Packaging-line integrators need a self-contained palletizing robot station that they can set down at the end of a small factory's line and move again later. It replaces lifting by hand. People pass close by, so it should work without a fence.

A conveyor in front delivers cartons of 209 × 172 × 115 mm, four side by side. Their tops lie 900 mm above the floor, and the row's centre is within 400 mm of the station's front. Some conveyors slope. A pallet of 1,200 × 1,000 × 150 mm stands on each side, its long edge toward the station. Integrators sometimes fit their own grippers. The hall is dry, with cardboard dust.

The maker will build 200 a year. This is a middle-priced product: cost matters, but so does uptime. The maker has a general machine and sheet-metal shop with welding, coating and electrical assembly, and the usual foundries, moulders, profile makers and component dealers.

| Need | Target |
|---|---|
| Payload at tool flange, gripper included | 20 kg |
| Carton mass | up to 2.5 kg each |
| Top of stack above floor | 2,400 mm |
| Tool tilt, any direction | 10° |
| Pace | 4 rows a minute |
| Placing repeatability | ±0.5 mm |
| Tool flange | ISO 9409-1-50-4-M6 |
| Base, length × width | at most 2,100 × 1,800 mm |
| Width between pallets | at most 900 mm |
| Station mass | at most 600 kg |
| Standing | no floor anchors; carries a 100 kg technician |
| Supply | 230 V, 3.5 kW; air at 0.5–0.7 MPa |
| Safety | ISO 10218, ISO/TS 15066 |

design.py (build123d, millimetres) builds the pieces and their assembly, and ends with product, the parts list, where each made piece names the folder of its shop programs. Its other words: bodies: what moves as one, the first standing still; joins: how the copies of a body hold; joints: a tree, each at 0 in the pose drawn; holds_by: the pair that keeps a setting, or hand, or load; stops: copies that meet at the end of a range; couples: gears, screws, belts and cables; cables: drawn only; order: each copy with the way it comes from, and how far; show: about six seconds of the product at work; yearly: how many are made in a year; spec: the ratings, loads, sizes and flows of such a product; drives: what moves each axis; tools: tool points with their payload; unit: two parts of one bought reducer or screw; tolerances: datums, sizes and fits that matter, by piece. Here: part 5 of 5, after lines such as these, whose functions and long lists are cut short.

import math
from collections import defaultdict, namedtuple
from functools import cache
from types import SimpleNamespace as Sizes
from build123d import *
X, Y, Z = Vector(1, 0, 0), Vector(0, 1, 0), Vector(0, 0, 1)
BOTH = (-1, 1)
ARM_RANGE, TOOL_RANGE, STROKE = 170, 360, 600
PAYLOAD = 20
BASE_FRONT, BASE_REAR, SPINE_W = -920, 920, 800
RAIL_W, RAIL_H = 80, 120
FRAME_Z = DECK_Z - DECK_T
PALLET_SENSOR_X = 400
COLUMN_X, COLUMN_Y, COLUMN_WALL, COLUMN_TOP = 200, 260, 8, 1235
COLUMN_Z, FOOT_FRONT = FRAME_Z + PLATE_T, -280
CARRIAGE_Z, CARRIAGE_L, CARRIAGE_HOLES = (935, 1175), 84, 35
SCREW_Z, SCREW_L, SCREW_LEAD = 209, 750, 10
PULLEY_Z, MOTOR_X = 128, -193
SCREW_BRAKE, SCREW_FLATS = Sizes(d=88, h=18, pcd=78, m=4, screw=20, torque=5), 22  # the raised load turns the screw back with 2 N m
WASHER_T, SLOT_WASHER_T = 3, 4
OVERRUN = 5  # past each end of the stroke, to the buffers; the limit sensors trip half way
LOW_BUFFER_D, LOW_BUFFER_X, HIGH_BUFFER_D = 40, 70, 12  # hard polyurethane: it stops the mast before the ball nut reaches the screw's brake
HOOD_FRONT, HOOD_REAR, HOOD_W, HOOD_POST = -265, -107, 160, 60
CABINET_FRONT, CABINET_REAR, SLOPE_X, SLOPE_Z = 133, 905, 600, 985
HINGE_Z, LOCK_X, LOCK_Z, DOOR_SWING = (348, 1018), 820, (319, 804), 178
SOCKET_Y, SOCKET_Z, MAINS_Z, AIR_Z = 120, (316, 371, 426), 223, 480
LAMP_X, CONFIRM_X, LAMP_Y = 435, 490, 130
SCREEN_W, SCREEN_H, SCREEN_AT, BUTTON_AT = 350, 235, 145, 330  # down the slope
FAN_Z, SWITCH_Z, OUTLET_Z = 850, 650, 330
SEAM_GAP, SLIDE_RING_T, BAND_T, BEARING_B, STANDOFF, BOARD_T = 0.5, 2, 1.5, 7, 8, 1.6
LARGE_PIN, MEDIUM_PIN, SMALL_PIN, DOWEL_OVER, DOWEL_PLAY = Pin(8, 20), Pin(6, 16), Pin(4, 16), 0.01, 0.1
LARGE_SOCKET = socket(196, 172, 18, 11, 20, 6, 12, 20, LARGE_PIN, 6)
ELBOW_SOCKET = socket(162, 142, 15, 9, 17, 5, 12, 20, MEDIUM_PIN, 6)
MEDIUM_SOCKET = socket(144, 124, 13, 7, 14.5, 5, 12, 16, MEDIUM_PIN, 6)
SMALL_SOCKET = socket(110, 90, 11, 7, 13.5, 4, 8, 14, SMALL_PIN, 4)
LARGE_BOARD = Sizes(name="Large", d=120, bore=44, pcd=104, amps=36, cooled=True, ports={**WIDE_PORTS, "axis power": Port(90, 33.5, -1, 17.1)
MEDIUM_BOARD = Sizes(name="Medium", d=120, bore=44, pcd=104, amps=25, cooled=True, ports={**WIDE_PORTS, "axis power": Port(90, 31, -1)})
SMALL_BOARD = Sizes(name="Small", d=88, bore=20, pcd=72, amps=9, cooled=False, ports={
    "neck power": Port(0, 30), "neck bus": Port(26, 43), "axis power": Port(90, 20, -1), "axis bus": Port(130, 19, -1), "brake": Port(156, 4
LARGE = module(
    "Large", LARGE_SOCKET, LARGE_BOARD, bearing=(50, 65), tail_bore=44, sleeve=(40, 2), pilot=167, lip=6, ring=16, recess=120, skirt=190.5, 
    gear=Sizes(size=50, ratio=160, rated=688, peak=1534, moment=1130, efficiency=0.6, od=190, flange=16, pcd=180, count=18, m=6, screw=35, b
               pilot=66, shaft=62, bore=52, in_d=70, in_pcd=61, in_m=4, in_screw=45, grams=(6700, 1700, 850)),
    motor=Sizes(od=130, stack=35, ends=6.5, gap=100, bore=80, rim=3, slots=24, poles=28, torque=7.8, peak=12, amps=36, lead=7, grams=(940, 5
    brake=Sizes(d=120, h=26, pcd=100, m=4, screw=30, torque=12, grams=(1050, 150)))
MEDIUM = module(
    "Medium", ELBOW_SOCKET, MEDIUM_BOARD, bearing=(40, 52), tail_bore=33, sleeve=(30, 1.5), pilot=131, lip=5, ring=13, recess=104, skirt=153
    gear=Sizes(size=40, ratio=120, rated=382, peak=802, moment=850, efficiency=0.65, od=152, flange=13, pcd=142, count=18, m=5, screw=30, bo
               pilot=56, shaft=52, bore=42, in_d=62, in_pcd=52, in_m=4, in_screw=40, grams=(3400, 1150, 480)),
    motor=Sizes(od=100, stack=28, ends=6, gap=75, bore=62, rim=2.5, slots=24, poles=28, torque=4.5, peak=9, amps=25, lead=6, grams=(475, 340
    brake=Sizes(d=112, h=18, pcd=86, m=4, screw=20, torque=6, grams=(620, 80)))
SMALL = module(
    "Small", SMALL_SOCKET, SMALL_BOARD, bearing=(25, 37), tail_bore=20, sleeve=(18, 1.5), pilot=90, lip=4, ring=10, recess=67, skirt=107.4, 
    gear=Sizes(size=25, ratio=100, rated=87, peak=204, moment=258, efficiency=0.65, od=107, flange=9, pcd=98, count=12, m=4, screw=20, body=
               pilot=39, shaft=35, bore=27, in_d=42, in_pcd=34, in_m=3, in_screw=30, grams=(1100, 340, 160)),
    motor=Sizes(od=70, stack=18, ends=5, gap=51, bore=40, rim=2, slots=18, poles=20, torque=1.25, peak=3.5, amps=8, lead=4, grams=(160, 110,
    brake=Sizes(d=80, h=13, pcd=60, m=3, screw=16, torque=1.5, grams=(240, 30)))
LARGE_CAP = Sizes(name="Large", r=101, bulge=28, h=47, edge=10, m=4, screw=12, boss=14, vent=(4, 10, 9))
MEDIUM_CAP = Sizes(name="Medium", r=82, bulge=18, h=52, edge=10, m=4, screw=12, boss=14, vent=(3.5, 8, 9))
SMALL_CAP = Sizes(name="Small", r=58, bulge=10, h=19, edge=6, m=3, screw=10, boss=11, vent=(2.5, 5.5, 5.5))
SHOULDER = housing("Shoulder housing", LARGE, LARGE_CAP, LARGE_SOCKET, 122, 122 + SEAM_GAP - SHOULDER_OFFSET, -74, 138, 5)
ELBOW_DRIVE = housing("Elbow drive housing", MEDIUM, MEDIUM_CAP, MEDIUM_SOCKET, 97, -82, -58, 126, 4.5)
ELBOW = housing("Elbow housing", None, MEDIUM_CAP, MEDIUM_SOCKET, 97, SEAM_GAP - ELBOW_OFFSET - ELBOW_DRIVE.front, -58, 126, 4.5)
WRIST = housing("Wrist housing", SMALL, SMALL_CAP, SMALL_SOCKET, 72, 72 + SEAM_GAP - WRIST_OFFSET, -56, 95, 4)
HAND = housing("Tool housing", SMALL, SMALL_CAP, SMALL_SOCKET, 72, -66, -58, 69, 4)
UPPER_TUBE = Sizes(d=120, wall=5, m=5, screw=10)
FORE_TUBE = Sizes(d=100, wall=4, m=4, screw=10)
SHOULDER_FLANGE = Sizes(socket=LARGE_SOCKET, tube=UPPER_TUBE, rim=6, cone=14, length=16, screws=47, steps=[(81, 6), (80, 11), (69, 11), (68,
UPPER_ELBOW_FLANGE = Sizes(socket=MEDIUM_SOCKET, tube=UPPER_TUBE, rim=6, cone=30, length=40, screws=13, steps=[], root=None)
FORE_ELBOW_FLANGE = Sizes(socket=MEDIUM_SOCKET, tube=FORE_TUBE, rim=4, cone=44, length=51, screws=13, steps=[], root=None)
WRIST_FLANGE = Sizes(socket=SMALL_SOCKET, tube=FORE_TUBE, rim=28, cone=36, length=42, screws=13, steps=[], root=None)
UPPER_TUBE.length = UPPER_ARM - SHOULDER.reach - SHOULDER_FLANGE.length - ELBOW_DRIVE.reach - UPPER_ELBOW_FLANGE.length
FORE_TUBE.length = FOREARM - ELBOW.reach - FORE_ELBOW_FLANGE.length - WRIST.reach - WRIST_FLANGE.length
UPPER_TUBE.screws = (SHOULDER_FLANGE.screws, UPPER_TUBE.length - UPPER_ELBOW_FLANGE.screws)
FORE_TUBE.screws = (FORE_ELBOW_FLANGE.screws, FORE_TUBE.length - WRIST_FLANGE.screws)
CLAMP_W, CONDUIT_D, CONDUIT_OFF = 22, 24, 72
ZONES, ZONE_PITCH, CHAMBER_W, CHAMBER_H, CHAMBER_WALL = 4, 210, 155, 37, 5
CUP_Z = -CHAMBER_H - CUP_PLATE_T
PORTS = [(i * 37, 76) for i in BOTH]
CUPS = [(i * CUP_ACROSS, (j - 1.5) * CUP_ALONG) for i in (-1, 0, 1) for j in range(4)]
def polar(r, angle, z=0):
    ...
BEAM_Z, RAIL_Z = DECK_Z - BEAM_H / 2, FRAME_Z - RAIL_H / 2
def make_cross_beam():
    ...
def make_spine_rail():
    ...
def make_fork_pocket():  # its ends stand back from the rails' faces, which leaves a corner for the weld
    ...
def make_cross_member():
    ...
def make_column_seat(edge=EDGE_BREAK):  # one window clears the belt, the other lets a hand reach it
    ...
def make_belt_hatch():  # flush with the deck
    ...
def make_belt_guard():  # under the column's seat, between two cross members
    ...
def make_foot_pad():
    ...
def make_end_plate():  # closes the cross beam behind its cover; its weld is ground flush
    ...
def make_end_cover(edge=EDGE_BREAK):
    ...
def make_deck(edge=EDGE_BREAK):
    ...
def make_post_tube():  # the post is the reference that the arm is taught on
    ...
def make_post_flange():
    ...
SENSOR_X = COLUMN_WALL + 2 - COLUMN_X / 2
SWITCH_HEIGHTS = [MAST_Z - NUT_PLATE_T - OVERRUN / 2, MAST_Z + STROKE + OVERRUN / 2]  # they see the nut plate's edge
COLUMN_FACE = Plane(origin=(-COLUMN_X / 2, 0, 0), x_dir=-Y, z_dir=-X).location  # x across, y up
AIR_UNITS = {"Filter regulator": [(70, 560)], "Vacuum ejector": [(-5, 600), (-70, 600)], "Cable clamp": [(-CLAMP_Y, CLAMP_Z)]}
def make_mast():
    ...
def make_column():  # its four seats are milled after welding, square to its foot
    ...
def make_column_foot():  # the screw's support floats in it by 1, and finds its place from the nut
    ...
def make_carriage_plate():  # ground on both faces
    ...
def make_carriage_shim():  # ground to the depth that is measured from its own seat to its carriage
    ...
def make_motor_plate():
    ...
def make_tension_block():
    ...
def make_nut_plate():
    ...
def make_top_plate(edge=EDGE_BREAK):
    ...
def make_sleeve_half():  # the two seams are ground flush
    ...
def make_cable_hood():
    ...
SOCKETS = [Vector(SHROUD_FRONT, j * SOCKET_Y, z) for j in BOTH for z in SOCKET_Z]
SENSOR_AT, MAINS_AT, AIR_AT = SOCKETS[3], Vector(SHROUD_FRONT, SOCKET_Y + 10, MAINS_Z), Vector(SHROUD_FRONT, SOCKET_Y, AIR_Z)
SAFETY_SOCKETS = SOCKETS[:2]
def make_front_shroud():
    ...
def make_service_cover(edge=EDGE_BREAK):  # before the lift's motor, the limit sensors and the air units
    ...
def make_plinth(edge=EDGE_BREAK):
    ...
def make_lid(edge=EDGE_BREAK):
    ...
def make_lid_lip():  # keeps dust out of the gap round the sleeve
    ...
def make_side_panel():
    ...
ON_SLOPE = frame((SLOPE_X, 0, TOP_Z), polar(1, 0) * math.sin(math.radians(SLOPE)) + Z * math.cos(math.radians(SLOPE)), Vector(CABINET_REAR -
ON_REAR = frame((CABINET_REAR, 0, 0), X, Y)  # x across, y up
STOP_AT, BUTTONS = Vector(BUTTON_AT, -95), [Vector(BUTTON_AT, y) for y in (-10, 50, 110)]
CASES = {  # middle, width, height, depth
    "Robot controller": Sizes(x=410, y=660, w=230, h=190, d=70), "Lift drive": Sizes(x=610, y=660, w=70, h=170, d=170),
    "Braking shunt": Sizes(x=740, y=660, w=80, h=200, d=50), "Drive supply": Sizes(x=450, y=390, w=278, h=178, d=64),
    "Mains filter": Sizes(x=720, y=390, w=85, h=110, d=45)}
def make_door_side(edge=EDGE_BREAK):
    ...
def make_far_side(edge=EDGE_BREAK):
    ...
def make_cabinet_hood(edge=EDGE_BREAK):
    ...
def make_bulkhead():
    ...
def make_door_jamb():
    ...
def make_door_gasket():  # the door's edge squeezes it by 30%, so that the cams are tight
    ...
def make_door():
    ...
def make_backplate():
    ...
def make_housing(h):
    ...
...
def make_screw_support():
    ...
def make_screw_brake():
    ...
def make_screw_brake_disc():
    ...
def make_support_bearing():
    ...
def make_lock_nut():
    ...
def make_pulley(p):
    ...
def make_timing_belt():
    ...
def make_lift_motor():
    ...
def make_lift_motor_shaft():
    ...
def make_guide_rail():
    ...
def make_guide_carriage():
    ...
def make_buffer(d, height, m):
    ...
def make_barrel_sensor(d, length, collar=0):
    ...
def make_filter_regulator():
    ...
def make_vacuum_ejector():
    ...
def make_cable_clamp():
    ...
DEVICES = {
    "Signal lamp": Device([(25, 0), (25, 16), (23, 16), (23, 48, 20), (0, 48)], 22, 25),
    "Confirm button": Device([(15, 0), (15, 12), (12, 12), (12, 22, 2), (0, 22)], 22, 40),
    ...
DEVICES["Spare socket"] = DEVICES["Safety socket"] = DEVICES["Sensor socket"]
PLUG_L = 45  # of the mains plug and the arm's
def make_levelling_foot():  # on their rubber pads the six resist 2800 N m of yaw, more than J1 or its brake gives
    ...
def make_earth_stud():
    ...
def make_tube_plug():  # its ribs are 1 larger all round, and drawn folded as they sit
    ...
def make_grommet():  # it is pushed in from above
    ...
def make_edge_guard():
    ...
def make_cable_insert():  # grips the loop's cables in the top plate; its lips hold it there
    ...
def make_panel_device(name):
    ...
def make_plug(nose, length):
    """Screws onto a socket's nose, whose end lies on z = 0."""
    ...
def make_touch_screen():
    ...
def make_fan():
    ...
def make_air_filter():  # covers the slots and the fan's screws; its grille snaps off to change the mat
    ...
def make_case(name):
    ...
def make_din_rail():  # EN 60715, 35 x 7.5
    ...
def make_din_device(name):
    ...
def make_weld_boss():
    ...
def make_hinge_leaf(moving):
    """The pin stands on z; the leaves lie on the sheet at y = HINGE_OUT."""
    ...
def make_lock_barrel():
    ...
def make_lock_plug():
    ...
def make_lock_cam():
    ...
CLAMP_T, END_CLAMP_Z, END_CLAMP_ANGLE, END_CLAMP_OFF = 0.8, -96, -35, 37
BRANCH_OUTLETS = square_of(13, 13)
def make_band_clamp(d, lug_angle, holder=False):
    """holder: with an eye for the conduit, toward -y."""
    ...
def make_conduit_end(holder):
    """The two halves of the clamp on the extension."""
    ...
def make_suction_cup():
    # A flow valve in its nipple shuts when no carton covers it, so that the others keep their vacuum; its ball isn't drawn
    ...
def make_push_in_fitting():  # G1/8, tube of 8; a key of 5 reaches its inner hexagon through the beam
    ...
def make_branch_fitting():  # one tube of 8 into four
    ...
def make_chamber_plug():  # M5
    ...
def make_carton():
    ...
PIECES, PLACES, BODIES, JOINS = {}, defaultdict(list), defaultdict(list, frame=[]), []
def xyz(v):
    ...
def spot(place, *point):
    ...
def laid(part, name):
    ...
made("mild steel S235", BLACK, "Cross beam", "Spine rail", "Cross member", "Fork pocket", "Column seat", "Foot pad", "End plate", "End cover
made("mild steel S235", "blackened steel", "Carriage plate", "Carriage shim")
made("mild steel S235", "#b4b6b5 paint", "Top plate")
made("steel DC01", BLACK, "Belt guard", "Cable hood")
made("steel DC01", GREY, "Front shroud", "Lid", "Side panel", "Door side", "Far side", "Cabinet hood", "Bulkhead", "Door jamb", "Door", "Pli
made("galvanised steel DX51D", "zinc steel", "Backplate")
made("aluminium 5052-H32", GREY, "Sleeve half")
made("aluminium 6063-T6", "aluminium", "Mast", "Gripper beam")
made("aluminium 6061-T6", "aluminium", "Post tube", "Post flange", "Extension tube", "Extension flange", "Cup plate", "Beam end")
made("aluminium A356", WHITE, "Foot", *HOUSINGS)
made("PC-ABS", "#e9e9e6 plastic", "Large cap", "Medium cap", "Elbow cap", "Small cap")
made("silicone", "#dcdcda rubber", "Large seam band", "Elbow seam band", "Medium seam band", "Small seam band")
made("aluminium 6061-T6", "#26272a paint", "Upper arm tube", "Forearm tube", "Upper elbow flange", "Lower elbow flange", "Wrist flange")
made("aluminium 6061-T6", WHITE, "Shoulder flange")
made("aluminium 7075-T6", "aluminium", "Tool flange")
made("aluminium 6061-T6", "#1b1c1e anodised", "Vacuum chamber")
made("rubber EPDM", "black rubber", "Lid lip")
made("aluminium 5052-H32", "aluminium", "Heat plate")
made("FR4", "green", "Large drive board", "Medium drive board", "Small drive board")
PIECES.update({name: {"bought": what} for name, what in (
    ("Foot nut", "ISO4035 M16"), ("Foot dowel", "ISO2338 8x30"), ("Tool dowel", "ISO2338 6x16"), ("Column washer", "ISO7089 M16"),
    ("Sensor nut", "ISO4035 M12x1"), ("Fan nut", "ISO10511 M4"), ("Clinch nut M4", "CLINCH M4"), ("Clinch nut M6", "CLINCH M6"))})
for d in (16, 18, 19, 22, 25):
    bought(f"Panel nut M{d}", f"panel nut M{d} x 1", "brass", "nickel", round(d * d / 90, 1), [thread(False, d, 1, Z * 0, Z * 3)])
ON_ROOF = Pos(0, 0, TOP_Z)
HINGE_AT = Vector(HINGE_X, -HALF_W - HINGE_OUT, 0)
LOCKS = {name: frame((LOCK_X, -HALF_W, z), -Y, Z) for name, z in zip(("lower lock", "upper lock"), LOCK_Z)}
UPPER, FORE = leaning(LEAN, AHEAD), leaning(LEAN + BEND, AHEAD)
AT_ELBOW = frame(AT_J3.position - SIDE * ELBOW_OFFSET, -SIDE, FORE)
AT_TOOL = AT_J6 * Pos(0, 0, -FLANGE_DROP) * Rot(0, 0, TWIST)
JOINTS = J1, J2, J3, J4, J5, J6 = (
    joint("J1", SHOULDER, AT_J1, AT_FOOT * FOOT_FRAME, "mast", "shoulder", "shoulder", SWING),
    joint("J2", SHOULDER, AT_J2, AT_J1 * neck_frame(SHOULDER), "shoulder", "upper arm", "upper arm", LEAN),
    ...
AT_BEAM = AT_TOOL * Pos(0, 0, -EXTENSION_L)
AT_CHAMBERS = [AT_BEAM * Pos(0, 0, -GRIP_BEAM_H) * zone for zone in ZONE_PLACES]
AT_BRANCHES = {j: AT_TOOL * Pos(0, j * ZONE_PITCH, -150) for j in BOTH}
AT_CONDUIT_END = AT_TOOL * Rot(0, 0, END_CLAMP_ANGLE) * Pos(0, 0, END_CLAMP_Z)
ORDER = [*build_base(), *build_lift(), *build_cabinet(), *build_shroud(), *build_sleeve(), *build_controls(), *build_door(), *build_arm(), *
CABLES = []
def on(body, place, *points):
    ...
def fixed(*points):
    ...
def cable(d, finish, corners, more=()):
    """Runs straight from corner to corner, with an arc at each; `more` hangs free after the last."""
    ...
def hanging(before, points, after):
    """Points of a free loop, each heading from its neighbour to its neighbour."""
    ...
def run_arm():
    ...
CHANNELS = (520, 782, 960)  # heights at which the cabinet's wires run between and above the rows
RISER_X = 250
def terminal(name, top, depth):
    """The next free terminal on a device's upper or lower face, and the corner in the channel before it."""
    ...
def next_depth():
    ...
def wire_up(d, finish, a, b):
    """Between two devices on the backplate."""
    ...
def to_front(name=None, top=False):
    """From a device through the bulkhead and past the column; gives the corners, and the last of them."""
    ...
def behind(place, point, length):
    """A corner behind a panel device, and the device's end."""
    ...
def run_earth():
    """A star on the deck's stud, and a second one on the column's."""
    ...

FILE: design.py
def run_station():
    mains, switch = "black rubber", DEVICES["Main switch"].length
    inside, y, z = to_front()
    cable(8, mains, [*behind(ON_REAR, (-5, SWITCH_Z), switch)[::-1], *fixed((CABINET_REAR - switch - 30, -60, z - 30), (RISER_X + 10, -60, z - 30)), *inside,
                     *fixed((-270, y, z), (-270, MAINS_AT.Y, MAINS_Z), MAINS_AT + X * DEVICES["Mains inlet"].length)])
    start = terminal("Circuit breaker", False, 30)
    cable(6, mains, [*start, *fixed((CABINET_REAR - switch - 30, 5, CHANNELS[1])), *behind(ON_REAR, (5, SWITCH_Z), switch)])
    for d, finish, a, b in (
            (5, mains, ("Circuit breaker", True), ("Mains filter", True)), (5, mains, ("Mains filter", True), ("Contactor", True)), (4, mains, ("Mains filter", True), ("Control supply", False)),
            (5, mains, ("Contactor", False), ("Drive supply", True)), (5, mains, ("Mains filter", True), ("Lift drive", False)),
            *((4.6, finish, a, b) for finish in ("red rubber", "black rubber") for a, b in (
                (("Drive supply", True), ("Arm circuit breaker", True)), (("Arm circuit breaker", False), ("Arm contactor", True)), (("Arm contactor", False), ("Braking shunt", True)))),
            (3, "red rubber", ("Arm circuit breaker", False), ("Terminal strip", False)), (3, "#e3c21a rubber", ("Terminal strip", False), ("Safety controller", False)),
            (4, "#e3c21a rubber", ("Safety controller", False), ("Lift drive", True)),
            (4, "blue rubber", ("Control supply", True), ("Terminal strip", True)),
            *((3.5, "blue rubber", ("Terminal strip", False), (name, name in CASES)) for name in ("Robot controller", "Safety controller", "Input and output module", "Lift drive")),
            *((3, "blue rubber", ("Safety controller", True), (name, True)) for name in ("Contactor", "Arm contactor")),
            *((4, "#6a3d9a rubber", ("Robot controller", True), (name, name in CASES)) for name in ("Lift drive", "Safety controller", "Input and output module"))):
        wire_up(d, finish, a, b)
    for name, place, point, length in (
            ("Safety controller", ON_SLOPE, STOP_AT, DEVICES["Emergency stop button"].length), ("Terminal strip", ON_SLOPE, (SCREEN_AT, 60), 40),
            *(("Input and output module", ON_SLOPE, p, DEVICES["Push button"].length) for p in BUTTONS),
            *(("Input and output module", ON_ROOF, (x, j * LAMP_Y), DEVICES[device].length) for x, device in ((LAMP_X, "Signal lamp"), (CONFIRM_X, "Confirm button")) for j in BOTH)):
        cable(4, "grey rubber", terminal(name, True, next_depth()) + behind(place, point, length))
    start = terminal("Robot controller", True, next_depth())
    cable(4, "grey rubber", [*start, *fixed((start[1][1].X, 20, CHANNELS[1])), *behind(ON_SLOPE, (SCREEN_AT, 20), 40)])
    for colour, y in (("red rubber", 40), ("black rubber", 44)):
        cable(2, colour, [*terminal("Terminal strip", True, 30), *fixed((CABINET_REAR - 15, y, CHANNELS[2] - 5), (CABINET_REAR - 15, y, FAN_Z + 60))])
    for j in BOTH:
        start = terminal("Input and output module", False, next_depth())
        cable(4, "grey rubber", [*start, *fixed((RISER_X, start[1][1].Y, CHANNELS[1]), (RISER_X, j * 3, 230),
                                                (PALLET_SENSOR_X, j * 3, 230), (PALLET_SENSOR_X, j * 3, RAIL_Z), (PALLET_SENSOR_X, j * (SPINE_W / 2 - RAIL_W - 14), RAIL_Z))])
    for d, finish, height in ((7, "#d9731a rubber", 110), (5.5, "grey rubber", 165)):
        start, y, z = to_front("Lift drive")
        cable(d, finish, start + fixed((MOTOR_X, y, z), (MOTOR_X, y, FRAME_Z + height), (MOTOR_X, 54, FRAME_Z + height)))
    start, y, z = to_front("Lift drive")
    brake = polar(SCREW_BRAKE.d / 2, 45, SCREW_Z + SCREW_BRAKE.h - 4)
    cable(4, "blue rubber", start + fixed((brake.X, y, z), (brake.X, y, brake.Z + 20), (brake.X, COLUMN_Y / 2 - 30, brake.Z), brake))
    ends = [*(Vector(SENSOR_X - 48, -90, z) for z in SWITCH_HEIGHTS), *(spot(COLUMN_FACE, x, y + 10, 44) for x, y in AIR_UNITS["Vacuum ejector"]),
            *(p + X * DEVICES["Sensor socket"].length for p in SOCKETS)]
    safe = [p + X * DEVICES["Safety socket"].length for p in SAFETY_SOCKETS]
    for k, end in enumerate(ends):
        start, y, z = to_front("Safety controller", True) if end in safe else to_front("Input and output module")
        x = -250 - 4 * k
        cable(4, "grey rubber", start + fixed((x, y, z), *([(x, end.Y, z)] if abs(end.Y - y) > 30 and abs(end.Z - z) > 30 else []), (x, end.Y, end.Z), end))
    regulator = spot(COLUMN_FACE, *AIR_UNITS["Filter regulator"][0], 24) + Z * 10
    cable(10, "clear", fixed(AIR_AT + X * DEVICES["Air inlet"].length, (-245, AIR_AT.Y, AIR_Z), (-245, -150, regulator.Z), (regulator.X, -150, regulator.Z), regulator - Y * 20))
    for k, (x, y) in enumerate(AIR_UNITS["Vacuum ejector"]):
        end = spot(COLUMN_FACE, x, y - 55, 18 + 6 * k)
        cable(6, "clear", fixed(regulator + Y * 20 + X * (6 - 8 * k), (end.X, -27, regulator.Z), (end.X, -27, end.Z - 50), end - Z * 50, end))


def run_outside():
    """The leads on the deck, the conduit along the forearm, and the gripper's tubes."""
    for d, finish, start, points, end in (
            (9, "black rubber", MAINS_AT - X * 59, [(-460, 128, 234), (-535, 135, 228), (-560, 200, 182), (-542, 340, 177), (-538, 405, 176), (-535, 445, 120), (-530, 485, 25)], (-520, 700, 4.5)),
            (4, "black rubber", SENSOR_AT - X * 36, [(-425, 122, 280), (-463, 115, 195), (-495, 20, 174), (-600, -140, 174), (-705, -120, 174), (-845, -282, 174), (-925, -355, 172)], (-960, -380, 100)),
            (10, "clear", AIR_AT - X * 16, [(-440, 130, 500), (-560, 150, 500), (-660, 300, 400), (-600, 520, 150), (-560, 600, 20)], (-520, 780, 5))):
        lead, last = fixed(start, start - X * 10), fixed(end)
        cable(d, finish, lead, [*hanging(lead[1], fixed(*points), last[0]), (*last[0], last[0][1] - Vector(points[-1]))])
    gland, near = GLAND_AT + Z * (ELBOW.seam + 14), ELBOW.reach + FORE_ELBOW_FLANGE.length
    start, clamps = on("forearm", AT_ELBOW, gland, gland + Z * 3), on("forearm", AT_ELBOW, (near, CONDUIT_OFF, 0), (near + FORE_TUBE.length, CONDUIT_OFF, 0))
    end = on("tool", AT_CONDUIT_END, (END_CLAMP_OFF, 0, 30), (END_CLAMP_OFF, 0, -30))
    loop = on("tool", AT_TOOL, (-84, 112, 15), (-85, 62, -70), (-65, -8, -114), (-27, -78, -88), (12, -108, -28), (40, -78, 16), (36, -34, -8))
    cable(CONDUIT_D, "#232426 plastic", start, [
        *hanging(start[1], on("forearm", AT_ELBOW, (10, 25, 178), (42, 72, 160), (72, 100, 95), (108, 96, 28)), clamps[0]), *((*clamp, FORE) for clamp in clamps),
        *hanging(clamps[1], loop, end[0]), *((*point, -J6.axis) for point in end)])
    for j, branch in ((-1, [(55, -65, -40), (22, -150, -72)]), (1, [(62, 0, -30), (0, 80, -57), (-4, 150, -72)])):
        start = on("tool", AT_CONDUIT_END, (END_CLAMP_OFF, 4.2 * j, -20), (END_CLAMP_OFF, 4.2 * j, -34))
        path = on("tool", AT_TOOL, *(Vector(p) + Y * 4.2 * j for p in ((55, -24, -158), (108, -37, -175), (168, -64, -125), (150, -60, -46), (98, -40, -26))), *branch)
        fork = on("tool", AT_BRANCHES[j], (0, 0, 42), (0, 0, 22))
        cable(8, "clear", start, [*hanging(start[1], path, fork[0]), *((*point, -J6.axis) for point in fork)])
        for port in (p for p in ZONE_PORTS if p.Y * j > 0):
            outlet = max(BRANCH_OUTLETS, key=(port - Y * j * ZONE_PITCH).dot)
            cable(8, "clear", on("tool", AT_BRANCHES[j], outlet + Z * 12, outlet), [(*point, -J6.axis) for point in on("tool", AT_BEAM, port + Z * 12, port - Z * 6)])


run_station()
run_earth()
run_arm()
run_outside()


if __name__ == "__main__":
    assembly = Compound(children=[
        *laid(make_cross_beam(), "Cross beam"),  # Cross beam
        *laid(make_spine_rail(), "Spine rail"),  # Spine rail
        *laid(make_cross_member(), "Cross member"),  # Cross member
        *laid(make_fork_pocket(), "Fork pocket"),  # Fork pocket
        *laid(make_column_seat(), "Column seat"),  # Column seat
        *laid(make_foot_pad(), "Foot pad"),  # Foot pad
        *laid(make_belt_guard(), "Belt guard"),  # Belt guard
        *laid(make_end_plate(), "End plate"),  # End plate
        *laid(make_end_cover(), "End cover"),  # End cover
        *laid(make_barrel_sensor(18, RAIL_W + 6, collar=2), "Pallet sensor"),  # Pallet sensor
        *laid(make_nut(18, 24, 3), "Panel nut M18"),  # Panel nut M18
        *laid(make_deck(), "Deck"),  # Deck
        *laid(make_post_flange(), "Post flange"),  # Post flange
        *laid(make_post_tube(), "Post tube"),  # Post tube
        *laid(make_nut(16, 24, 8), "Foot nut"),  # Foot nut
        *laid(make_levelling_foot(), "Levelling foot"),  # Levelling foot
        *laid(make_tube_plug(), "Tube plug"),  # Tube plug
        *laid(make_clinch_nut(6), "Clinch nut M6"),  # Clinch nut M6
        *laid(make_earth_stud(), "Earth stud"),  # Earth stud
        *laid(make_grommet(), "Deck grommet"),  # Deck grommet
        *laid(make_belt_hatch(), "Belt hatch"),  # Belt hatch
        *laid(make_column_foot(), "Column foot"),  # Column foot
        *laid(make_column(), "Column"),  # Column
        *laid(make_mast(), "Mast"),  # Mast
        *laid(make_nut_plate(), "Nut plate"),  # Nut plate
        *laid(make_buffer(HIGH_BUFFER_D, HIGH_BUFFER_H, 4), "Upper buffer"),  # Upper buffer
        *laid(make_guide_carriage(), "Guide carriage"),  # Guide carriage
        *laid(make_guide_rail(), "Guide rail"),  # Guide rail
        *laid(make_carriage_shim(), "Carriage shim"),  # Carriage shim
        *laid(make_carriage_plate(), "Carriage plate"),  # Carriage plate
        *laid(make_ball_screw(), "Ball screw"),  # Ball screw
        *laid(make_ball_nut(), "Ball nut"),  # Ball nut
        *laid(make_motor_plate(), "Motor plate"),  # Motor plate
        *laid(make_tension_block(), "Tension block"),  # Tension block
        *laid(make_washer(17, 6.4), "Washer"),  # Washer
        *laid(make_washer(23, 8.4, SLOT_WASHER_T), "Slot washer"),  # Slot washer
        *laid(make_lift_motor(), "Lift motor"),  # Lift motor
        *laid(make_lift_motor_shaft(), "Lift motor shaft"),  # Lift motor shaft
        *laid(make_lock_nut(), "Lock nut"),  # Lock nut
        *laid(make_parallel_key(), "Parallel key"),  # Parallel key
        *laid(make_pulley(SCREW_PULLEY), "Screw pulley"),  # Screw pulley
        *laid(make_pulley(MOTOR_PULLEY), "Motor pulley"),  # Motor pulley
        *laid(make_timing_belt(), "Timing belt"),  # Timing belt
        *laid(make_screw_support(), "Screw support"),  # Screw support
        *laid(make_support_bearing(), "Support bearing"),  # Support bearing
        *laid(make_screw_brake(), "Screw brake"),  # Screw brake
        *laid(make_screw_brake_disc(), "Screw brake disc"),  # Screw brake disc
        *laid(make_buffer(LOW_BUFFER_D, LOW_BUFFER_H, 8), "Lower buffer"),  # Lower buffer
        *laid(make_barrel_sensor(12, 40), "Limit sensor"),  # Limit sensor
        *laid(make_nut(12, 18, 6), "Sensor nut"),  # Sensor nut
        *laid(make_filter_regulator(), "Filter regulator"),  # Filter regulator
        *laid(make_vacuum_ejector(), "Vacuum ejector"),  # Vacuum ejector
        *laid(make_cable_clamp(), "Cable clamp"),  # Cable clamp
        *laid(make_top_plate(), "Top plate"),  # Top plate
        *laid(make_sleeve_half(), "Sleeve half"),  # Sleeve half
        *laid(make_cable_insert(), "Cable insert"),  # Cable insert
        *laid(make_washer(30, 17), "Column washer"),  # Column washer
        *laid(make_far_side(), "Far side"),  # Far side
        *laid(make_cabinet_hood(), "Cabinet hood"),  # Cabinet hood
        *laid(make_door_side(), "Door side"),  # Door side
        *laid(make_bulkhead(), "Bulkhead"),  # Bulkhead
        *laid(make_door_jamb(), "Door jamb"),  # Door jamb
        *laid(make_weld_boss(), "Weld boss"),  # Weld boss
        *laid(make_clinch_nut(4), "Clinch nut M4"),  # Clinch nut M4
        *laid(make_edge_guard(), "Edge guard"),  # Edge guard
        *laid(make_door_gasket(), "Door gasket"),  # Door gasket
        *laid(make_front_shroud(), "Front shroud"),  # Front shroud
        *laid(make_plinth(), "Plinth"),  # Plinth
        *laid(make_lid(), "Lid"),  # Lid
        *laid(make_nut(16, 19, 3), "Panel nut M16"),  # Panel nut M16
        *laid(make_panel_device("Sensor socket"), "Sensor socket"),  # Sensor socket
        *laid(make_panel_device("Spare socket"), "Spare socket"),  # Spare socket
        *laid(make_panel_device("Safety socket"), "Safety socket"),  # Safety socket
        *laid(make_nut(22, 27, 3), "Panel nut M22"),  # Panel nut M22
        *laid(make_panel_device("Mains inlet"), "Mains inlet"),  # Mains inlet
        *laid(make_panel_device("Air inlet"), "Air inlet"),  # Air inlet
        *laid(make_plug(22, PLUG_L), "Mains plug"),  # Mains plug
        *laid(make_plug(16, 26), "Sensor plug"),  # Sensor plug
        *laid(make_side_panel(), "Side panel"),  # Side panel
        *laid(make_service_cover(), "Service cover"),  # Service cover
        *laid(make_lid_lip(), "Lid lip"),  # Lid lip
        *laid(make_backplate(), "Backplate"),  # Backplate
        *laid(make_din_rail(), "Mounting rail"),  # Mounting rail
        *laid(make_din_device("Circuit breaker"), "Circuit breaker"),  # Circuit breaker
        *laid(make_din_device("Contactor"), "Contactor"),  # Contactor
        *laid(make_din_device("Arm contactor"), "Arm contactor"),  # Arm contactor
        *laid(make_din_device("Safety controller"), "Safety controller"),  # Safety controller
        *laid(make_din_device("Control supply"), "Control supply"),  # Control supply
        *laid(make_din_device("Input and output module"), "Input and output module"),  # Input and output module
        *laid(make_din_device("Terminal strip"), "Terminal strip"),  # Terminal strip
        *laid(make_din_device("Arm circuit breaker"), "Arm circuit breaker"),  # Arm circuit breaker
        *laid(make_case("Robot controller"), "Robot controller"),  # Robot controller
        *laid(make_case("Lift drive"), "Lift drive"),  # Lift drive
        *laid(make_case("Braking shunt"), "Braking shunt"),  # Braking shunt
        *laid(make_case("Drive supply"), "Drive supply"),  # Drive supply
        *laid(make_case("Mains filter"), "Mains filter"),  # Mains filter
        *laid(make_touch_screen(), "Touch screen"),  # Touch screen
        *laid(make_air_filter(), "Air filter"),  # Air filter
        *laid(make_fan(), "Fan"),  # Fan
        *laid(make_nylon_nut(), "Fan nut"),  # Fan nut
        *laid(make_panel_device("Main switch"), "Main switch"),  # Main switch
        *laid(make_panel_device("Emergency stop button"), "Emergency stop button"),  # Emergency stop button
        *laid(make_panel_device("Push button"), "Push button"),  # Push button
        *laid(make_panel_device("Signal lamp"), "Signal lamp"),  # Signal lamp
        *laid(make_panel_device("Confirm button"), "Confirm button"),  # Confirm button
        *laid(make_door(), "Door"),  # Door
        *laid(make_lock_barrel(), "Lock barrel"),  # Lock barrel
        *laid(make_lock_plug(), "Lock plug"),  # Lock plug
        *laid(make_nut(19, 22, 3), "Panel nut M19"),  # Panel nut M19
        *laid(make_lock_cam(), "Lock cam"),  # Lock cam
        *laid(make_hinge_leaf(True), "Hinge door leaf"),  # Hinge door leaf
        *laid(make_hinge_leaf(False), "Hinge frame leaf"),  # Hinge frame leaf
        *laid(make_arm_tube(UPPER_TUBE), "Upper arm tube"),  # Upper arm tube
        *laid(make_tube_flange(SHOULDER_FLANGE), "Shoulder flange"),  # Shoulder flange
        *laid(make_tube_flange(UPPER_ELBOW_FLANGE), "Upper elbow flange"),  # Upper elbow flange
        *laid(make_band_clamp(UPPER_TUBE.d, 90), "Upper arm band clamp"),  # Upper arm band clamp
        *laid(make_arm_tube(FORE_TUBE), "Forearm tube"),  # Forearm tube
        *laid(make_tube_flange(FORE_ELBOW_FLANGE), "Lower elbow flange"),  # Lower elbow flange
        *laid(make_tube_flange(WRIST_FLANGE), "Wrist flange"),  # Wrist flange
        *laid(make_band_clamp(FORE_TUBE.d, -135, True), "Forearm band clamp"),  # Forearm band clamp
        *laid(make_dowel(8, 30), "Foot dowel"),  # Foot dowel
        *laid(make_foot(), "Foot"),  # Foot
        *laid(make_panel_device("Arm socket"), "Arm socket"),  # Arm socket
        *laid(make_plug(23, PLUG_L), "Arm plug"),  # Arm plug
        *laid(make_rating_plate(), "Rating plate"),  # Rating plate
        *laid(make_pull_dowel(LARGE_PIN), "Pull dowel 8x20"),  # Pull dowel 8x20
        *laid(make_pull_dowel(MEDIUM_PIN), "Pull dowel 6x16"),  # Pull dowel 6x16
        *laid(make_pull_dowel(SMALL_PIN), "Pull dowel 4x16"),  # Pull dowel 4x16
        *laid(make_heat_plate(), "Heat plate"),  # Heat plate
        *laid(make_heat_pad(), "Heat pad"),  # Heat pad
        *laid(make_cable_bush(LARGE), "Large cable bush"),  # Large cable bush
        *laid(make_cable_bush(MEDIUM), "Medium cable bush"),  # Medium cable bush
        *laid(make_cable_bush(SMALL), "Small cable bush"),  # Small cable bush
        *laid(make_rotor_shaft(LARGE), "Large rotor shaft"),  # Large rotor shaft
        *laid(make_rotor(LARGE), "Large motor rotor"),  # Large motor rotor
        *laid(make_motor_casing(LARGE), "Large motor casing"),  # Large motor casing
        *laid(make_stator(LARGE), "Large motor stator"),  # Large motor stator
        *laid(make_reducer_input(LARGE), "Large reducer input"),  # Large reducer input
        *laid(make_reducer_housing(LARGE), "Large reducer housing"),  # Large reducer housing
        *laid(make_reducer_output(LARGE), "Large reducer output"),  # Large reducer output
        *laid(make_bearing_ring(LARGE, False), "Large bearing inner ring"),  # Large bearing inner ring
        *laid(make_bearing_ring(LARGE, True), "Large bearing outer ring"),  # Large bearing outer ring
        *laid(make_wave_spring(LARGE), "Large wave spring"),  # Large wave spring
        *laid(make_windings(LARGE), "Large motor windings"),  # Large motor windings
        *laid(make_brake(LARGE), "Large brake"),  # Large brake
        *laid(make_brake_disc(LARGE), "Large brake disc"),  # Large brake disc
        *laid(make_rotor_encoder_ring(LARGE), "Large rotor encoder ring"),  # Large rotor encoder ring
        *laid(make_output_flange(LARGE), "Large output flange"),  # Large output flange
        *laid(make_cable_sleeve(LARGE), "Large cable sleeve"),  # Large cable sleeve
        *laid(make_housing(SHOULDER), "Shoulder housing"),  # Shoulder housing
        *laid(make_slide_ring(LARGE), "Large slide ring"),  # Large slide ring
        *laid(make_standoff(3, 5.5, STANDOFF), "Board standoff"),  # Board standoff
        *laid(make_encoder_reader(LARGE), "Large encoder reader"),  # Large encoder reader
        *laid(make_support_ring(LARGE), "Large support ring"),  # Large support ring
        *laid(make_output_encoder_ring(LARGE), "Large output encoder ring"),  # Large output encoder ring
        *laid(make_drive_board(LARGE_BOARD), "Large drive board"),  # Large drive board
        *laid(make_seam_band(LARGE_SOCKET), "Large seam band"),  # Large seam band
        *laid(make_rotor_shaft(MEDIUM), "Medium rotor shaft"),  # Medium rotor shaft
        *laid(make_rotor(MEDIUM), "Medium motor rotor"),  # Medium motor rotor
        *laid(make_motor_casing(MEDIUM), "Medium motor casing"),  # Medium motor casing
        *laid(make_stator(MEDIUM), "Medium motor stator"),  # Medium motor stator
        *laid(make_reducer_input(MEDIUM), "Medium reducer input"),  # Medium reducer input
        *laid(make_reducer_housing(MEDIUM), "Medium reducer housing"),  # Medium reducer housing
        *laid(make_reducer_output(MEDIUM), "Medium reducer output"),  # Medium reducer output
        *laid(make_bearing_ring(MEDIUM, False), "Medium bearing inner ring"),  # Medium bearing inner ring
        *laid(make_bearing_ring(MEDIUM, True), "Medium bearing outer ring"),  # Medium bearing outer ring
        *laid(make_wave_spring(MEDIUM), "Medium wave spring"),  # Medium wave spring
        *laid(make_windings(MEDIUM), "Medium motor windings"),  # Medium motor windings
        *laid(make_brake(MEDIUM), "Medium brake"),  # Medium brake
        *laid(make_brake_disc(MEDIUM), "Medium brake disc"),  # Medium brake disc
        *laid(make_rotor_encoder_ring(MEDIUM), "Medium rotor encoder ring"),  # Medium rotor encoder ring
        *laid(make_output_flange(MEDIUM), "Medium output flange"),  # Medium output flange
        *laid(make_cable_sleeve(MEDIUM), "Medium cable sleeve"),  # Medium cable sleeve
        *laid(make_housing(ELBOW_DRIVE), "Elbow drive housing"),  # Elbow drive housing
        *laid(make_slide_ring(MEDIUM), "Medium slide ring"),  # Medium slide ring
        *laid(make_encoder_reader(MEDIUM), "Medium encoder reader"),  # Medium encoder reader
        *laid(make_support_ring(MEDIUM), "Medium support ring"),  # Medium support ring
        *laid(make_output_encoder_ring(MEDIUM), "Medium output encoder ring"),  # Medium output encoder ring
        *laid(make_drive_board(MEDIUM_BOARD), "Medium drive board"),  # Medium drive board
        *laid(make_seam_band(MEDIUM_SOCKET), "Medium seam band"),  # Medium seam band
        *laid(make_housing(ELBOW), "Elbow housing"),  # Elbow housing
        *laid(make_seam_band(ELBOW_SOCKET), "Elbow seam band"),  # Elbow seam band
        *laid(make_rotor_shaft(SMALL), "Small rotor shaft"),  # Small rotor shaft
        *laid(make_rotor(SMALL), "Small motor rotor"),  # Small motor rotor
        *laid(make_motor_casing(SMALL), "Small motor casing"),  # Small motor casing
        *laid(make_stator(SMALL), "Small motor stator"),  # Small motor stator
        *laid(make_reducer_input(SMALL), "Small reducer input"),  # Small reducer input
        *laid(make_reducer_housing(SMALL), "Small reducer housing"),  # Small reducer housing
        *laid(make_reducer_output(SMALL), "Small reducer output"),  # Small reducer output
        *laid(make_bearing_ring(SMALL, False), "Small bearing inner ring"),  # Small bearing inner ring
        *laid(make_bearing_ring(SMALL, True), "Small bearing outer ring"),  # Small bearing outer ring
        *laid(make_wave_spring(SMALL), "Small wave spring"),  # Small wave spring
        *laid(make_windings(SMALL), "Small motor windings"),  # Small motor windings
        *laid(make_brake(SMALL), "Small brake"),  # Small brake
        *laid(make_brake_disc(SMALL), "Small brake disc"),  # Small brake disc
        *laid(make_rotor_encoder_ring(SMALL), "Small rotor encoder ring"),  # Small rotor encoder ring
        *laid(make_output_flange(SMALL), "Small output flange"),  # Small output flange
        *laid(make_cable_sleeve(SMALL), "Small cable sleeve"),  # Small cable sleeve
        *laid(make_housing(WRIST), "Wrist housing"),  # Wrist housing
        *laid(make_slide_ring(SMALL), "Small slide ring"),  # Small slide ring
        *laid(make_encoder_reader(SMALL), "Small encoder reader"),  # Small encoder reader
        *laid(make_support_ring(SMALL), "Small support ring"),  # Small support ring
        *laid(make_output_encoder_ring(SMALL), "Small output encoder ring"),  # Small output encoder ring
        *laid(make_drive_board(SMALL_BOARD), "Small drive board"),  # Small drive board
        *laid(make_seam_band(SMALL_SOCKET), "Small seam band"),  # Small seam band
        *laid(make_housing(HAND), "Tool housing"),  # Tool housing
        *laid(make_tool_flange(), "Tool flange"),  # Tool flange
        *laid(make_cap(LARGE_CAP), "Large cap"),  # Large cap
        *laid(make_cap(MEDIUM_CAP), "Medium cap"),  # Medium cap
        *laid(make_cap(SMALL_CAP), "Small cap"),  # Small cap
        *laid(make_cap_gasket(LARGE_CAP), "Large cap gasket"),  # Large cap gasket
        *laid(make_cap_gasket(MEDIUM_CAP), "Medium cap gasket"),  # Medium cap gasket
        *laid(make_cap_gasket(SMALL_CAP), "Small cap gasket"),  # Small cap gasket
        *laid(make_nut(25, 30, 3), "Panel nut M25"),  # Panel nut M25
        *laid(make_panel_device("Conduit gland"), "Conduit gland"),  # Conduit gland
        *laid(make_cap(MEDIUM_CAP, ELBOW_CAP_HOLES), "Elbow cap"),  # Elbow cap
        *laid(make_standoff(4, 7, HOOD_POST), "Hood standoff"),  # Hood standoff
        *laid(make_cable_hood(), "Cable hood"),  # Cable hood
        *laid(make_extension_flange(), "Extension flange"),  # Extension flange
        *laid(make_extension_tube(), "Extension tube"),  # Extension tube
        *laid(make_gripper_beam(), "Gripper beam"),  # Gripper beam
        *laid(make_beam_end(), "Beam end"),  # Beam end
        *laid(make_vacuum_chamber(), "Vacuum chamber"),  # Vacuum chamber
        *laid(make_cup_plate(), "Cup plate"),  # Cup plate
        *laid(make_chamber_plug(), "Chamber plug"),  # Chamber plug
        *laid(make_push_in_fitting(), "Push-in fitting"),  # Push-in fitting
        *laid(make_suction_cup(), "Suction cup"),  # Suction cup
        *laid(make_dowel(6, 16), "Tool dowel"),  # Tool dowel
        *laid(make_conduit_end(True), "Conduit end clamp"),  # Conduit end clamp
        *laid(make_conduit_end(False), "Conduit clamp cap"),  # Conduit clamp cap
        *laid(make_branch_fitting(), "Branch fitting"),  # Branch fitting
        *laid(make_carton(), "Carton"),  # Carton
        *laid(make_button_screw(4, 8), "Button screw M4x8"),  # Button screw M4x8
        *laid(make_button_screw(4, 8), "Button screw M4x8 with thread lock"),  # Button screw M4x8 with thread lock
        *laid(make_button_screw(4, 10), "Button screw M4x10 with thread lock"),  # Button screw M4x10 with thread lock
        *laid(make_button_screw(4, 12), "Button screw M4x12"),  # Button screw M4x12
        *laid(make_button_screw(4, 35), "Button screw M4x35"),  # Button screw M4x35
        *laid(make_button_screw(5, 10), "Button screw M5x10"),  # Button screw M5x10
        *laid(make_button_screw(6, 10), "Button screw M6x10"),  # Button screw M6x10
        *laid(make_countersunk_screw(4, 10), "Countersunk screw M4x10"),  # Countersunk screw M4x10
        *laid(make_countersunk_screw(4, 10), "Countersunk screw M4x10 with thread lock"),  # Countersunk screw M4x10 with thread lock
        *laid(make_countersunk_screw(4, 14), "Countersunk screw M4x14 with thread lock"),  # Countersunk screw M4x14 with thread lock
        *laid(make_countersunk_screw(5, 10), "Countersunk screw M5x10 with thread lock"),  # Countersunk screw M5x10 with thread lock
        *laid(make_countersunk_screw(5, 16), "Countersunk screw M5x16 with thread lock"),  # Countersunk screw M5x16 with thread lock
        *laid(make_countersunk_screw(5, 20), "Countersunk screw M5x20 with thread lock"),  # Countersunk screw M5x20 with thread lock
        *laid(make_countersunk_screw(6, 20), "Countersunk screw M6x20 with thread lock"),  # Countersunk screw M6x20 with thread lock
        *laid(make_countersunk_screw(6, 30), "Countersunk screw M6x30 with thread lock"),  # Countersunk screw M6x30 with thread lock
        *laid(make_countersunk_screw(12, 35), "Countersunk screw M12x35 with thread lock"),  # Countersunk screw M12x35 with thread lock
        *laid(make_countersunk_screw(12, 40), "Countersunk screw M12x40 with thread lock"),  # Countersunk screw M12x40 with thread lock
        *laid(make_set_screw(5, 6), "Set screw M5x6 with thread lock"),  # Set screw M5x6 with thread lock
        *laid(make_socket_screw(3, 6), "Socket screw M3x6"),  # Socket screw M3x6
        *laid(make_socket_screw(3, 10), "Socket screw M3x10"),  # Socket screw M3x10
        *laid(make_socket_screw(3, 16), "Socket screw M3x16 with thread lock"),  # Socket screw M3x16 with thread lock
        *laid(make_socket_screw(3, 30), "Socket screw M3x30 with thread lock"),  # Socket screw M3x30 with thread lock
        *laid(make_socket_screw(4, 10), "Socket screw M4x10 with thread lock"),  # Socket screw M4x10 with thread lock
        *laid(make_socket_screw(4, 12), "Socket screw M4x12"),  # Socket screw M4x12
        *laid(make_socket_screw(4, 12), "Socket screw M4x12 with thread lock"),  # Socket screw M4x12 with thread lock
        *laid(make_socket_screw(4, 16), "Socket screw M4x16 with thread lock"),  # Socket screw M4x16 with thread lock
        *laid(make_socket_screw(4, 20), "Socket screw M4x20 with thread lock"),  # Socket screw M4x20 with thread lock
        *laid(make_socket_screw(4, 30), "Socket screw M4x30 with thread lock"),  # Socket screw M4x30 with thread lock
        *laid(make_socket_screw(4, 40), "Socket screw M4x40 with thread lock"),  # Socket screw M4x40 with thread lock
        *laid(make_socket_screw(4, 45), "Socket screw M4x45 with thread lock"),  # Socket screw M4x45 with thread lock
        *laid(make_socket_screw(5, 16), "Socket screw M5x16 with thread lock"),  # Socket screw M5x16 with thread lock
        *laid(make_socket_screw(5, 30), "Socket screw M5x30 with thread lock"),  # Socket screw M5x30 with thread lock
        *laid(make_socket_screw(6, 10), "Socket screw M6x10 with thread lock"),  # Socket screw M6x10 with thread lock
        *laid(make_socket_screw(6, 12), "Socket screw M6x12 with thread lock"),  # Socket screw M6x12 with thread lock
        *laid(make_socket_screw(6, 16), "Socket screw M6x16 with thread lock"),  # Socket screw M6x16 with thread lock
        *laid(make_socket_screw(6, 20), "Socket screw M6x20 with thread lock"),  # Socket screw M6x20 with thread lock
        *laid(make_socket_screw(6, 25), "Socket screw M6x25 with thread lock"),  # Socket screw M6x25 with thread lock
        *laid(make_socket_screw(6, 30), "Socket screw M6x30 with thread lock"),  # Socket screw M6x30 with thread lock
        *laid(make_socket_screw(6, 35), "Socket screw M6x35 with thread lock"),  # Socket screw M6x35 with thread lock

        *laid(make_socket_screw(6, 40), "Socket screw M6x40 with thread lock"),  # Socket screw M6x40 with thread lock
        *laid(make_socket_screw(6, 65), "Socket screw M6x65 with thread lock"),  # Socket screw M6x65 with thread lock
        *laid(make_socket_screw(8, 16), "Socket screw M8x16 with thread lock"),  # Socket screw M8x16 with thread lock
        *laid(make_socket_screw(8, 35), "Socket screw M8x35 with thread lock"),  # Socket screw M8x35 with thread lock
        *laid(make_socket_screw(12, 40), "Socket screw M12x40 with thread lock"),  # Socket screw M12x40 with thread lock
        *laid(make_socket_screw(16, 40), "Socket screw M16x40 with thread lock"),  # Socket screw M16x40 with thread lock
    ])

product = {
    "name": "Collaborative palletizing robot station with six-axis arm, lifting column and vacuum gripper",
    "yearly": 200,
    "pieces": PIECES,
    "bodies": dict(BODIES),
    "joins": JOINS,
    "joints": [
        {"name": "lift", "type": "slide", "on": "frame", "moves": "mast", "at": [0, 0, CARRIAGE_Z[0]], "axis": [0, 0, 1], "range": [-OVERRUN, STROKE + OVERRUN]},
        {"name": "ball screw", "type": "hinge", "on": "frame", "moves": "ball screw", "at": [0, 0, COLUMN_Z], "axis": [0, 0, 1]},
        {"name": "lift motor", "type": "hinge", "on": "frame", "moves": "lift motor", "at": [MOTOR_X, 0, COLUMN_Z], "axis": [0, 0, 1]},
        *({"name": j.name, "type": "hinge", "on": j.parent, "moves": j.child, "at": xyz(j.module.position), "axis": xyz(j.axis), "range": j.range} for j in JOINTS),
        *({"name": j.rotor, "type": "hinge", "on": j.housed, "moves": j.rotor, "at": xyz(spot(j.module, 0, 0, j.m.wall)), "axis": xyz(j.axis)} for j in JOINTS),
        {"name": "door", "type": "hinge", "on": "frame", "moves": "door", "at": xyz(HINGE_AT + Z * HINGE_Z[0]), "axis": [0, 0, -1], "range": [0, DOOR_SWING], "holds_by": "hand"},
        *({"name": name, "type": "hinge", "on": "door", "moves": name, "at": xyz(place.position), "axis": [0, 1, 0], "range": [0, 90], "holds_by": [f"Lock plug-{k}", f"Lock barrel-{k}"]} for k, (name, place) in enumerate(LOCKS.items(), 1))],
    "stops": [{"joint": "lift", "at": -OVERRUN, "between": ["Nut plate-1", "Lower buffer-1"]}, {"joint": "lift", "at": STROKE + OVERRUN, "between": ["Upper buffer-1", "Guide carriage-1"]}],
    "couples": [
        {"follows": "ball screw", "drive": "lift", "ratio": -360 / SCREW_LEAD, "between": ["Ball screw-1", "Ball nut-1"], "unit": True},
        {"follows": "lift motor", "drive": "ball screw", "between": ["Motor pulley-1", "Screw pulley-1"], "belt": "Timing belt-1"},
        *({"follows": j.rotor, "drive": j.name, "ratio": j.m.gear.ratio * (1 if j.housed == j.child else -1), "between": j.wave + j.spline, "unit": True} for j in JOINTS)],
    "drives": [
        {"joint": "lift", "by": ["Lift motor-1", "Lift motor shaft-1"], "rated": 2000, "peak": 4000, "speed": 100, "brake": True},  # the limits set in its drive
        *({"joint": j.name, "by": j.stator + j.magnets, "rated": j.m.rated, "peak": j.m.peak, "speed": j.m.speed, "brake": True} for j in JOINTS)],
    "tools": [{"on": "Tool flange-1", "at": xyz(AT_TOOL.position), "payload_kg": PAYLOAD}],  # the gripper counts toward it
    # The electrics
    # 230 V 20 A: mains inlet, main switch, breaker, filter; from there the control supply, the lift drive, and through the contactor the drive supply.
    # Earth (green and yellow): from the inlet to the deck's stud, and from there to filter, drive supply, lift drive, terminal strip, cabinet, door and column;
    # from the column's stud to the shroud and both side panels.
    # 48 V, from the drive supply (62 A) over a breaker of 50 A, the arm contactor and the foot's socket: red and black silicone wires from board to board, 6 mm2 as far as J3
    # (four leads to a pole, on plugs of 4 x 19 A; each four are drawn as one). A fuse of 15 A on J3's board protects the wrist's 2.5 mm2 and its plugs.
    # The controller shares out the power by slowing the path: 58 A for the seconds of a lift, 50 A in the mean, and 12 A for the three wrist joints together.
    # It caps arm and lift together at 3.1 kW at the inlet.
    # The braking shunt, behind the arm contactor, takes what the joints give back.
    # 24 V 10 A, from the control supply over fuse terminals of 4 A (blue): controller, safety controller, input and output module, lift drive, screen, fan.
    # Enable line, 48 V 1 A: over a fuse terminal and two relay contacts of the safety controller (yellow), then as the fourth core of the bus cable to every board.
    # From it alone each board makes 12 V, 5 V and 3.3 V for its gate drivers, its brake's driver, its encoders and its controller.
    # Joint motors: the bridge of the joint's own board, orange lead. At the rated torque J1 and J2 draw 33 A, J3 25 A and a wrist joint 8 A; at the peak 56, 50 and 20 A, for a second.
    # Brakes: the board's chopper behind a fuse of 1 A, 24 V, blue lead. Both encoders of a joint: its reader, grey lead to the board; they are absolute, so nothing is homed.
    # All boards and the lift drive hang on the controller's CAN bus (violet); the plug of 120 ohms that ends it on J6 isn't drawn
    # Lift motor and its brake: the lift drive, 6 A and 18 A at the peak, orange cable; its encoder: grey cable.
    # Screw brake: the lift drive's safe brake output, blue cable. It also closes when the motor no longer feels the mast's weight, as when the belt breaks.
    # Stop button and the two safety sockets (scanner or light curtain, outside stop button): two channels each to the safety controller (grey). After half a second of braking it opens
    # the enable line and both contactors, and the lift drive's safe torque off (yellow). Without the enable line no bridge switches and every brake closes, whatever the 48 V does.
    # It starts again with the arm contactor closed first, so that the supply charges the boards softly. With no scanner plugged in, the tool's speed is held to 250 mm/s,
    # and the lift's torque stays off, as it does while a scanner sees anyone near.
    # The ejectors' valves keep their state, so the cartons stay held.
    # Touch screen: Ethernet to the controller (grey).
    # Lamps, push buttons, pallet sensors, limit sensors, carton sensor sockets, ejector valves and vacuum switches: the input and output module, a grey cable each.
    "cables": CABLES,
    "tolerances": {"together": [  # each socket and its spigot are reamed as a pair, and marked
        ["Foot", "Large output flange"], ["Shoulder housing", "Large output flange"], ["Shoulder housing", "Shoulder flange"],
        ["Elbow drive housing", "Upper elbow flange"], ["Elbow housing", "Medium output flange"], ["Elbow housing", "Lower elbow flange"],
        ["Wrist housing", "Wrist flange"], ["Wrist housing", "Small output flange"], ["Tool housing", "Small output flange"]]},
    "order": ORDER,
    "show": [
        {"move": {"lift": 200, "J2": -15, "J3": -5, "J4": 20}, "seconds": 1.2},
        {"move": {"lift": 450, "J1": 65, "J2": -20, "J3": -15, "J4": 35, "J5": 5, "J6": -70}, "seconds": 1.8},
        {"move": {"J2": -2, "J3": -18, "J4": 20, "J5": 1.5}, "seconds": 1},
        {"move": {"J2": -20, "J3": -15, "J4": 35}, "seconds": 0.8},
        {"move": {"lift": 0, "J1": 0, "J2": 0, "J3": 0, "J4": 0, "J5": 0, "J6": 0}, "seconds": 1.8}],
    "spec": {"grams": 540000,
             "volts": 230, "watts": 3500, "mates": [["Tool flange-1", "PCD 50"]],
             "flows": [{"of": "air", "bar": -0.6, "in": xyz(spot(AT_CHAMBERS[0], *CUPS[0], CUP_Z - 6)), "out": xyz(spot(AT_CHAMBERS[0], *PORTS[0], 8)), "bore": 4}]},
}
